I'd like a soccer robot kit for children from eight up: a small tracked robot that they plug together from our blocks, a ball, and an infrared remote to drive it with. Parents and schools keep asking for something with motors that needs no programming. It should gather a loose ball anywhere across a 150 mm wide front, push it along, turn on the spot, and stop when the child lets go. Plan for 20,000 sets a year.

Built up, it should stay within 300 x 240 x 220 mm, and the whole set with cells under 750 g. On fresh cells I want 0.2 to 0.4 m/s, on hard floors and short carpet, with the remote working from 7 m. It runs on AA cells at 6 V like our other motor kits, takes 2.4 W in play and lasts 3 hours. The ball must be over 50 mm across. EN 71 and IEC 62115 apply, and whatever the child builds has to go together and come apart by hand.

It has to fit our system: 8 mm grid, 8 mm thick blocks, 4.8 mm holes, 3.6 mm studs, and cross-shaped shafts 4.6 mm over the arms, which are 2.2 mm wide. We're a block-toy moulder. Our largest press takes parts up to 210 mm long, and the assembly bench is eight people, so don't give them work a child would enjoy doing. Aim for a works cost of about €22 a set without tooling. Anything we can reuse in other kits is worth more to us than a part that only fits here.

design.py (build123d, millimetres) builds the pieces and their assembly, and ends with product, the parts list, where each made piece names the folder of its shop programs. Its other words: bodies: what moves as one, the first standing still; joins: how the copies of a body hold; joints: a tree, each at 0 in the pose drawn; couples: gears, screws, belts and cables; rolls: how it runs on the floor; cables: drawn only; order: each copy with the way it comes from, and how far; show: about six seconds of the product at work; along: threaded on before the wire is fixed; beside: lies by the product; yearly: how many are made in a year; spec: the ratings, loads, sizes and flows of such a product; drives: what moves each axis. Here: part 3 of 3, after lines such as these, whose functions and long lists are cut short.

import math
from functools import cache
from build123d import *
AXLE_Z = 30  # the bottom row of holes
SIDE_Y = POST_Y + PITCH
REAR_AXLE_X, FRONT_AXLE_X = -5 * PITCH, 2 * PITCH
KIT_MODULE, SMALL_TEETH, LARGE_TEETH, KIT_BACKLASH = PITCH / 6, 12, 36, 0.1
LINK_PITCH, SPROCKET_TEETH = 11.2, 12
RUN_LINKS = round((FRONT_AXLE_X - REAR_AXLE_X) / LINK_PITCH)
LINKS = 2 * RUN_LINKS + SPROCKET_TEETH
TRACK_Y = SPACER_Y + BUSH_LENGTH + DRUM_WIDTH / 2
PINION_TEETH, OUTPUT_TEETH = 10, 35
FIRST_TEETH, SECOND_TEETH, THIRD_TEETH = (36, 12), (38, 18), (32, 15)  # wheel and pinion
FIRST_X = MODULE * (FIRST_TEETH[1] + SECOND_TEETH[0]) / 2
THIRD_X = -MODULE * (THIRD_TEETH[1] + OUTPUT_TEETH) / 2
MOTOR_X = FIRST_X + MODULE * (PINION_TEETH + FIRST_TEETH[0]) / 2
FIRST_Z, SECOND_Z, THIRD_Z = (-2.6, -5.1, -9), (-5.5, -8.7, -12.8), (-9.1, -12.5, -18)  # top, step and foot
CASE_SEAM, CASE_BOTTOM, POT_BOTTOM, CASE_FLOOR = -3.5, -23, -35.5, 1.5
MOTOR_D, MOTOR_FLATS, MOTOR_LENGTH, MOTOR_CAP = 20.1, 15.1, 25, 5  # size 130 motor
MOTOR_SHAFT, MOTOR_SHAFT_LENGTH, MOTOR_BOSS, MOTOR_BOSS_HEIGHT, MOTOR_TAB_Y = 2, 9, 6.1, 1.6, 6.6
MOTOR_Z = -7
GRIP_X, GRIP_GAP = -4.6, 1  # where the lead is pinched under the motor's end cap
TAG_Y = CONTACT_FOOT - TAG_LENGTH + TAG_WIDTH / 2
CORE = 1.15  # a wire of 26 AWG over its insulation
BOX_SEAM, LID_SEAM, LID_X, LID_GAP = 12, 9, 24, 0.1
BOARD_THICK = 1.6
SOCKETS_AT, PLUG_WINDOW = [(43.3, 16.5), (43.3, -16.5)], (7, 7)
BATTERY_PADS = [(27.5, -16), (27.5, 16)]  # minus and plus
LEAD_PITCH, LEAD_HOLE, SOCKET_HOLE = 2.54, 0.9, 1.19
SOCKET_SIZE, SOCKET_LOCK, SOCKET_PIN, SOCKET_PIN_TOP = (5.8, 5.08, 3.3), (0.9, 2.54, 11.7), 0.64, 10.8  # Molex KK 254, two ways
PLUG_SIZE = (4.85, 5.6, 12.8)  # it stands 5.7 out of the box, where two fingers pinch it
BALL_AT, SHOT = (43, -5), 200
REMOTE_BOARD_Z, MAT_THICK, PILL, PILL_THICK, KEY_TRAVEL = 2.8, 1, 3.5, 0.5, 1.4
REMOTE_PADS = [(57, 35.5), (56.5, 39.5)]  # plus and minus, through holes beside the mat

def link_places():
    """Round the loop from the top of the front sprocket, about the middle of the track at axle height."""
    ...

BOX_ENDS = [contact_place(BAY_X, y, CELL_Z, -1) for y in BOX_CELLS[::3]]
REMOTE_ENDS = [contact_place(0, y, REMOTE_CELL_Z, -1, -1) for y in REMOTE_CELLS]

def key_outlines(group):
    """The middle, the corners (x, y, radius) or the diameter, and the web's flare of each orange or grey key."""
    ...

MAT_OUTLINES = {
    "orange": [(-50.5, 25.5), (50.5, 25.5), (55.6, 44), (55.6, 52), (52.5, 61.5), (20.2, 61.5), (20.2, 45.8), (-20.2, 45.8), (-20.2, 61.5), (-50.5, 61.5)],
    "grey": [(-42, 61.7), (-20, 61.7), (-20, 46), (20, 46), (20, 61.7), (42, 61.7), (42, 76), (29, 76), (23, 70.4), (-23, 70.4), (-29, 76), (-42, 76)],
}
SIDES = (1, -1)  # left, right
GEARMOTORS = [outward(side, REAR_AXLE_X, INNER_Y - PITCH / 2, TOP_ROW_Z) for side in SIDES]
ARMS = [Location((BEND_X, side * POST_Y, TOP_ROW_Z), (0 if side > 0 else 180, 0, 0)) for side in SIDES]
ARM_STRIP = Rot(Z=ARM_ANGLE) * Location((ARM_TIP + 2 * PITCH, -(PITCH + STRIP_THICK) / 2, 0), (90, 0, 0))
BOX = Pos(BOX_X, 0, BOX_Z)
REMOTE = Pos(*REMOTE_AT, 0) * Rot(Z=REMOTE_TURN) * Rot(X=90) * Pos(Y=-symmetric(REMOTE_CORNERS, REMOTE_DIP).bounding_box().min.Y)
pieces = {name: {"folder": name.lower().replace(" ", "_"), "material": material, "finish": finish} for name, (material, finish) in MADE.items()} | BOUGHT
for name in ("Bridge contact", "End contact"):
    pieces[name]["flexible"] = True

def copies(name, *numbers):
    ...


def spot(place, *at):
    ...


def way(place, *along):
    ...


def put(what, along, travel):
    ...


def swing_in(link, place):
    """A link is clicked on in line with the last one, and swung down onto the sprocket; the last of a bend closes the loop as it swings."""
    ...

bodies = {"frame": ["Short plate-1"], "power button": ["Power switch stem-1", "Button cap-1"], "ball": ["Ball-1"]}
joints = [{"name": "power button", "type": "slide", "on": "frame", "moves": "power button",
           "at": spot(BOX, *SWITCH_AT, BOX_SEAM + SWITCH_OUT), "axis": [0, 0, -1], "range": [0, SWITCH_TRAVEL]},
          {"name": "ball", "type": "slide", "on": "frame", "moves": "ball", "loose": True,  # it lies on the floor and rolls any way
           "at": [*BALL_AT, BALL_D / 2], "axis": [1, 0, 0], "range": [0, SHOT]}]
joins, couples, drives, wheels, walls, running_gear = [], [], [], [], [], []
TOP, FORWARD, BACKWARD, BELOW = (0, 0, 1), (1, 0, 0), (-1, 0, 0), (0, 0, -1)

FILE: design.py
for n, (side, hand, unit) in enumerate(zip(SIDES, ("left", "right"), GEARMOTORS), 1):
    out, inward = (0, side, 0), (0, -side, 0)
    rear, front = 2 * n - 1, 2 * n
    inner_plate, links = f"Short plate-{n + 1}", copies("Track link", *range((n - 1) * LINKS + 1, n * LINKS + 1))
    shafts = {  # body: its copies and where its axis lies
        "sprocket": ([f"Rear axle-{n}", f"Large gear-{n}", f"Sprocket-{rear}", *copies("Bush", rear, rear + 4, rear + 8)], (REAR_AXLE_X, side * SIDE_Y, AXLE_Z)),
        "idler": ([f"Front axle-{n}", f"Sprocket-{front}", *copies("Bush", front, front + 4, front + 8)], (FRONT_AXLE_X, side * SIDE_Y, AXLE_Z)),
        "output": ([f"Output gear-{n}", f"Small gear-{n}"], spot(unit, 0, 0, 0)),
        "third gear": ([f"Third gear-{n}"], spot(unit, THIRD_X, 0, THIRD_Z[1])),
        "second gear": ([f"Second gear-{n}"], spot(unit, 0, 0, SECOND_Z[1])),
        "first gear": ([f"First gear-{n}"], spot(unit, FIRST_X, 0, FIRST_Z[1])),
        "rotor": ([f"Motor shaft-{n}", f"Motor pinion-{n}"], spot(unit, MOTOR_X, 0, MOTOR_Z)),
    }
    for name, (members, at) in shafts.items():
        bodies[f"{hand} {name}"] = members
        joints.append({"name": f"{hand} {name}", "type": "hinge", "on": "frame", "moves": f"{hand} {name}", "at": list(at), "axis": [0, 1, 0]})
        joins += [[members[0], member, "press"] for member in members[1:]]
    for follower, driver, ratio, between in (
            ("output", "sprocket", LARGE_TEETH / SMALL_TEETH, ("Small gear", "Large gear")),
            ("third gear", "output", OUTPUT_TEETH / THIRD_TEETH[1], ("Third gear", "Output gear")),
            ("second gear", "third gear", THIRD_TEETH[0] / SECOND_TEETH[1], ("Second gear", "Third gear")),
            ("first gear", "second gear", SECOND_TEETH[0] / FIRST_TEETH[1], ("First gear", "Second gear")),
            ("rotor", "first gear", FIRST_TEETH[0] / PINION_TEETH, ("Motor pinion", "First gear"))):
        couples.append({"follows": f"{hand} {follower}", "drive": f"{hand} {driver}", "ratio": -ratio, "between": [f"{name}-{n}" for name in between]})
    # The track is one closed chain. Its links hinge from -4 to past 60 degrees, need 0 to 30, and pass the teeth with 0.15 to spare.
    couples += [{"follows": f"{hand} idler", "drive": f"{hand} sprocket", "ratio": 1, "between": copies("Sprocket", front, rear), "belt": name} for name in links]
    # The gearmotor (47:1) gives 360 rpm free and 0.2 N m at stall. After the final drive (3:1) it gives rated at 0.34 A,
    # and peak at the driver's limit of 0.83 A, which spares the axle when a track is held fast.
    drives.append({"joint": f"{hand} sprocket", "by": [f"Motor-{n}", f"Motor shaft-{n}"], "rated": 0.07, "peak": 0.21, "speed": 720, "brake": False})
    wheels.append([f"{hand} sprocket", f"Sprocket-{rear}"])  # it rolls on the lower run of its track, 134.4 a turn

    joins += [[name, links[k - 1], "snap"] for k, name in enumerate(links)]
    joins += [[f"Motor capacitor-{n}", f"Motor-{n}", "solder"], [f"Gearbox cover-{n}", inner_plate, "press"]]
    joins += [[name, f"Gearbox case-{n}", "press"] for name in copies("Gear pin", rear, front)]
    joins += [[inner_plate, name, "press"] for name in (*copies("Short plate", 1, 4), f"Riser strip-{n}")]
    for k in (rear, front):
        joins += [[name, other, "press"] for name in copies("Adapter", 2 * k - 1, 2 * k) for other in (inner_plate, f"Post-{k}")]
        joins.append([f"Post-{k}", f"Side plate-{n}", "press"])
    joins += [[f"Post-{n + 4}", name, "press"] for name in ("Short plate-4", *copies("Post", n + 6, n + 8))]
    joins += [[f"Deck rail-{n}", name, "press"] for name in (f"Riser strip-{n}", *copies("Long strip", 1, 2, 3))]
    joins += [[f"Angle block-{n}", name, "press"] for name in (f"Side plate-{n}", f"Arm strip-{n}")]

    walls += [
        {"group": f"{hand} motor", "steps": [
            {"put": [f"Motor-{n}", f"Motor shaft-{n}"]}, put(f"Motor pinion-{n}", out, 15), put(f"Motor capacitor-{n}", inward, 10)]},
        {"group": f"{hand} gearmotor", "steps": [
            {"put": [f"Gearbox case-{n}"]}, put(copies("Gear pin", rear, front), out, 25), put(f"Output gear-{n}", out, 30),
            put(f"Third gear-{n}", out, 40), put(f"Second gear-{n}", out, 35), put(f"@{hand} motor", out, 55), put(f"First gear-{n}", out, 30),
            put(f"Gearbox cover-{n}", out, 30), put(copies("Screw", rear, front), out, 30)]},
        {"group": f"{hand} wall", "steps": [{"put": [inner_plate]}, put(f"@{hand} gearmotor", inward, 25), put(f"Small gear-{n}", out, 15)]},
        {"group": f"{hand} rear axle", "steps": [{"put": [f"Rear axle-{n}"]}, put(f"Large gear-{n}", inward, 32)]},
    ]
    half_turn = SPROCKET_TEETH // 2
    runs = {"lower": (links[half_turn:half_turn + RUN_LINKS + 1], BACKWARD, BELOW), "upper": (links[-RUN_LINKS:] + links[:1], FORWARD, TOP)}
    walls += [{"group": f"{hand} {name} run", "steps": [{"put": run[:1]}, *[put(link, ahead, 12) for link in run[1:]]]} for name, (run, ahead, _) in runs.items()]
    running_gear += [
        put(f"@{hand} rear axle", out, 40), {"put": [f"Bush-{rear + 4}"], "path": [[0, -side * 10, 0], [0, 0, -35]]},
        put(copies("Adapter", *range(4 * n - 3, 4 * n + 1)), out, 70), put(copies("Post", rear, front), out, 70), put(f"Side plate-{n}", out, 60),
        put(f"Front axle-{n}", out, 65), {"put": [f"Bush-{front + 4}"], "path": [[0, -side * 10, 0], [0, 0, -35]]},
        put(copies("Bush", rear + 8, front + 8), out, 50), put(copies("Sprocket", rear, front), out, 50),
        *[put(f"@{hand} {name} run", away, 45) for name, (_, _, away) in runs.items()],
        *[swing_in(link, Pos(0, side * TRACK_Y, AXLE_Z) * place) for link, place in zip(links, link_places()) if link not in runs["lower"][0] + runs["upper"][0]],
        put(f"Long strip-{n + 3}", out, 25), put(copies("Bush", rear, front), out, 20),
    ]

joins += [["Mast-1", name, "press"] for name in copies("Post", 7, 9)]
joins += [["Box base-1", name, "press"] for name in (*copies("Long strip", 1, 3), "Insert-1", *copies("Bridge contact", 1, 2, 3), *copies("End contact", 1, 2))]
joins += [["Receiver board-1", name, "solder"] for name in ("Power switch-1", "Infrared receiver-1", "Power lamp-1", *copies("Motor socket", 1, 2))]
joins += [[f"Motor plug-{n}", f"Motor socket-{n}", "press"] for n in (1, 2)] + [["Button cap-1", "Power switch stem-1", "press"]]
joins += [["Remote back-1", name, "press"] for name in (*copies("Insert", 2, 3), "Bridge contact-4", *copies("End contact", 3, 4))]
pill_groups = [group for group in MAT_OUTLINES for _ in key_outlines(group)]
PILLS = {group: [f"Contact pill-{n}" for n, its in enumerate(pill_groups, 1) if its == group] for group in MAT_OUTLINES}
joins += [[f"{group.capitalize()} keypad-1", name, "overmould"] for group, names in PILLS.items() for name in names]
joins += [["Remote board-1", name, "solder"] for name in copies("Infrared emitter", 1, 2)]

REMOTE_BEHIND = way(REMOTE, 0, 0, -1)
order = [
    *walls,
    {"group": "receiver", "steps": [
        {"put": ["Receiver board-1"]}, put(["Power switch-1", "Power switch stem-1"], TOP, 10), put(["Infrared receiver-1", "Power lamp-1"], TOP, 15),
        put(copies("Motor socket", 1, 2), BELOW, 10)]},
    {"group": "box", "steps": [
        {"put": ["Box base-1"]}, put("Insert-1", TOP, 15), put(copies("Bridge contact", 1, 2, 3) + copies("End contact", 1, 2), TOP, 25), put("@receiver", TOP, 25),
        put("Button cap-1", TOP, 10), put("Box cover-1", TOP, 20), put(copies("Screw", 5, 6), BELOW, 25),
        *[put(name, TOP, 30) for name in copies("Cell", 1, 2, 3, 4)],
        {"put": ["Battery lid-1"], "path": [[-3, 0, 0], [0, 0, 25]]}, put("Captive screw-1", TOP, 20),
        put(copies("Motor plug", 1, 2), BELOW, 20)]},
    {"group": "remote board", "steps": [{"put": ["Remote board-1"]}, put(copies("Infrared emitter", 1, 2), REMOTE_BEHIND, 12)]},
    {"group": "remote back", "steps": [
        {"put": ["Remote back-1"]}, put(copies("Insert", 2, 3), REMOTE_BEHIND, 20), put(["Bridge contact-4", *copies("End contact", 3, 4)], REMOTE_BEHIND, 25)]},
    *[{"group": f"{group} keypad", "steps": [{"put": [f"{group.capitalize()} keypad-1"]}, put(names, REMOTE_BEHIND, 5)]} for group, names in PILLS.items()],
    {"group": "remote", "steps": [
        {"put": ["Remote front-1"]}, put("@orange keypad", REMOTE_BEHIND, 20), put("@grey keypad", REMOTE_BEHIND, 20),
        put("@remote board", REMOTE_BEHIND, 20), put("@remote back", REMOTE_BEHIND, 20), put(copies("Screw", 7, 8, 9, 10), REMOTE_BEHIND, 35),
        *[put(name, REMOTE_BEHIND, 25) for name in copies("Cell", 5, 6)], put("Remote door-1", REMOTE_BEHIND, 15), put(copies("Captive screw", 2, 3), REMOTE_BEHIND, 20)]},
    {"put": ["Short plate-4"]}, put("@left wall", FORWARD, 15), put("@right wall", FORWARD, 110), put("Short plate-1", FORWARD, 15),
    *running_gear,
    put(copies("Riser strip", 1, 2), TOP, 25), put(copies("Deck rail", 1, 2), TOP, 25), *[put(name, TOP, 15) for name in copies("Long strip", 1, 2, 3)],
    put("@box", TOP, 15),
    put(copies("Post", 5, 6), BACKWARD, 15), put(copies("Post", 7, 8, 9, 10), BACKWARD, 15), put("Mast-1", BACKWARD, 15),
    *[{"put": [f"Angle block-{n}"], "path": [[0, -side * 6, 0], [0, 0, 70]]} for n, side in enumerate(SIDES, 1)],
    *[put(f"Arm strip-{n}", way(place * ARM_STRIP, 0, 0, 1), 30) for n, place in enumerate(ARMS, 1)],
    put("Ball-1", FORWARD, 150), put("@remote", TOP, 50),
]


def directions(points):
    return [(points[min(k + 1, len(points) - 1)] - points[max(k - 1, 0)]).normalized() for k in range(len(points))]


def lead(diameter, colour, points):
    """A cable on the frame that runs smoothly through these points."""
    points = [Vector(*p) for p in points]
    through = [["frame", [round(v, 2) for v in p], [round(v, 3) for v in w]] for p, w in zip(points, directions(points))]
    return {"d": diameter, "finish": colour, "through": through}

def coil(start, end, radius, turns):
    """Spare lead wound into a coil, from its underside."""
    axis = Vector(*end) - Vector(*start)
    plane = Plane(start, x_dir=axis.cross(Vector(0, 0, 1)).cross(axis) * -1, z_dir=axis)
    steps = round(8 * turns)
    return [tuple(plane.from_local_coords((radius * math.cos(k * math.pi / 4), radius * math.sin(k * math.pi / 4), axis.length * k / steps))) for k in range(steps + 1)]


def motor_lead(unit, middle, socket):
    """Two cores side by side: from the motor's terminals, over the strain relief, out of the window in its pot, through these points and into the plug."""
    z, plug = POT_BOTTOM + CASE_FLOOR + 0.9, BOX_SEAM - BOARD_THICK - SOCKET_SIZE[2] - PLUG_SIZE[2]
    pinched = MOTOR_Z - MOTOR_LENGTH - GRIP_GAP / 2
    points = [Vector(*p) for p in (spot(unit, MOTOR_X - 10, 0, z), spot(unit, MOTOR_X - 14, 0, z), *middle, spot(BOX, *socket, plug - 3))]
    across, offsets = Vector(way(unit, 0, 1, 0)), []
    for along in directions(points):
        across = (across - along * across.dot(along)).normalized()
        offsets.append(across * CORE / 2)
    return [lead(CORE, "white plastic", [
        *[spot(unit, MOTOR_X + x, side * y, height) for x, y, height in ((-0.8, MOTOR_TAB_Y, pinched - 0.2), (GRIP_X, 3.6, pinched), (-7, 1.3, pinched - 0.3))],
        *[p + offset * side for p, offset in zip(points, offsets)],
        spot(BOX, socket[0], socket[1] + side * math.copysign(LEAD_PITCH / 2, across.Y), plug)]) for side in (1, -1)]


# Robot, 6 V rail: four AA cells in series, 0.75 A resettable fuse, power switch, and two pass transistors that also block reversed cells; 0.4 A at work.
#   A 7 V suppressor diode across the rail takes what the motors feed back when the robot is pushed along.
#   Left and right motor (0.17 A under load each, limited to 0.83 A): one bridge of the DRV8833 each, by a white two-core lead and a keyed plug.
# Robot, 3.3 V rail: regulator from 6 V, 10 mA; controller, infrared receiver and lamp, all on the receiver board.
#   The bridges sleep when no key is held or the signal is lost; the power button cuts both rails.
# Remote, 3 V rail: two AA cells in series, 0.2 A resettable fuse and a transistor against reversed cells, 0.1 A in pulses.
#   Controller, key matrix and two infrared lamps, all on the remote's board.
cables = [
    *motor_lead(GEARMOTORS[0], [
        (-45, 4, 62), (-68, 5, 64), (-80, 14, 70), (-91, 23, 73.5), (-102, 27, 72), (-108, 36, 62), (-109, 50, 53), (-104, 63, 51), (-96, 68, 58), (-87, 67, 70),
        *coil((-76, 69, 68), (-66, 72, 66), 5, 3)[4:], (-61, 80, 62), (-56, 86, 62.5),
        *coil((-57, 82, 72), (-90, 97, 80), 7, 13)[1:], (-97, 92, 66), (-102, 76, 58), (-104, 52, 58), (-103.5, 39, 68), (-96, 32, 74), (-86, 30, 72),
        (-78, 26, 59), (-70, 17, 45), (-54, 10, 42), (-18, 8, 42), (-8, 8, 47), (-5.6, 8, 56), (-5.6, 9, 66), (-3.5, 11.5, 72), (0, 15, 75.5)], SOCKETS_AT[0]),
    # The right lead's spare length lies in the chassis; both leads are plugged in while the box is in the hand
    *motor_lead(GEARMOTORS[1], [
        (-42, -4, 60), (-58, -5, 52), (-76, -6, 47), (-85, -6, 55), (-77, -6, 65), (-56, -5, 72), (-36, -3, 76.5), (-27, -3, 77.5), (-14, -6, 77.5),
        (-6, -10.5, 75.5), (-1, -14.5, 75)], SOCKETS_AT[1]),
    *[lead(CORE, colour, [spot(BOX * place, 0, TAG_Y, 0), spot(BOX * place, 0, TAG_Y, -3.5), spot(BOX, x - 1.5, y * 1.15, 4.5),
                          spot(BOX, x, y, 7.5), spot(BOX, x, y, BOX_SEAM - BOARD_THICK)])
      for colour, place, (x, y) in zip(("black plastic", "red plastic"), BOX_ENDS, BATTERY_PADS)],
    # The remote's leads are long enough to be soldered with the back laid beside the front; they then fold into the right grip
    *[lead(CORE, colour, [spot(REMOTE * place, 0, TAG_Y - 1, -0.5), spot(REMOTE * place, 0, TAG_Y - 2.4, -1.8), spot(REMOTE * place, 0, TAG_Y - 2.6, -5),
                         *[spot(REMOTE, *at) for at in slack], spot(REMOTE, x, y, -0.5), spot(REMOTE, x, y, REMOTE_BOARD_Z)])
      for colour, place, (x, y), slack in zip(("red plastic", "black plastic"), REMOTE_ENDS, REMOTE_PADS, (
          [(38, 31, -2), (42, 22, -6), (45, 10, -7), (54, 6, -7), (62, 13, -7), (62.2, 27, -6), (59.5, 33.5, -4)],
          [(40, 51, -2), (48, 50, -7), (51, 42, -11), (48, 30, -12), (47, 17, -12), (54, 11, -12), (61, 17, -12), (62, 29, -11), (58.5, 38, -6)]))],
]


product = {
    "name": "Tracked kit with infrared remote (toy)",
    "yearly": 20000,
    "pieces": pieces,
    "bodies": bodies,
    "joins": joins,
    "joints": joints,
    "couples": couples,
    "drives": drives,
    "rolls": {"along": [1, 0, 0], "wheels": wheels},
    "cables": cables,
    "order": order,
    "beside": ["Ball-1", "Remote front-1"],
    "show": [{"move": {"power button": 2.5}, "seconds": 0.4}, {"move": {"power button": 1.5}, "light": True, "seconds": 0.3},
             {"move": {"roll": 240}, "seconds": 1.6}, {"move": {"ball": SHOT}, "seconds": 0.9},
             {"move": {"roll": 440, "ball": 0}, "seconds": 1.4}, {"move": {"roll": 240, "ball": SHOT}, "seconds": 1.4}],
    "spec": {"grams": 670, "volts": 6, "watts": 2.4, "run_hours": 3, "use": "toy"},
}
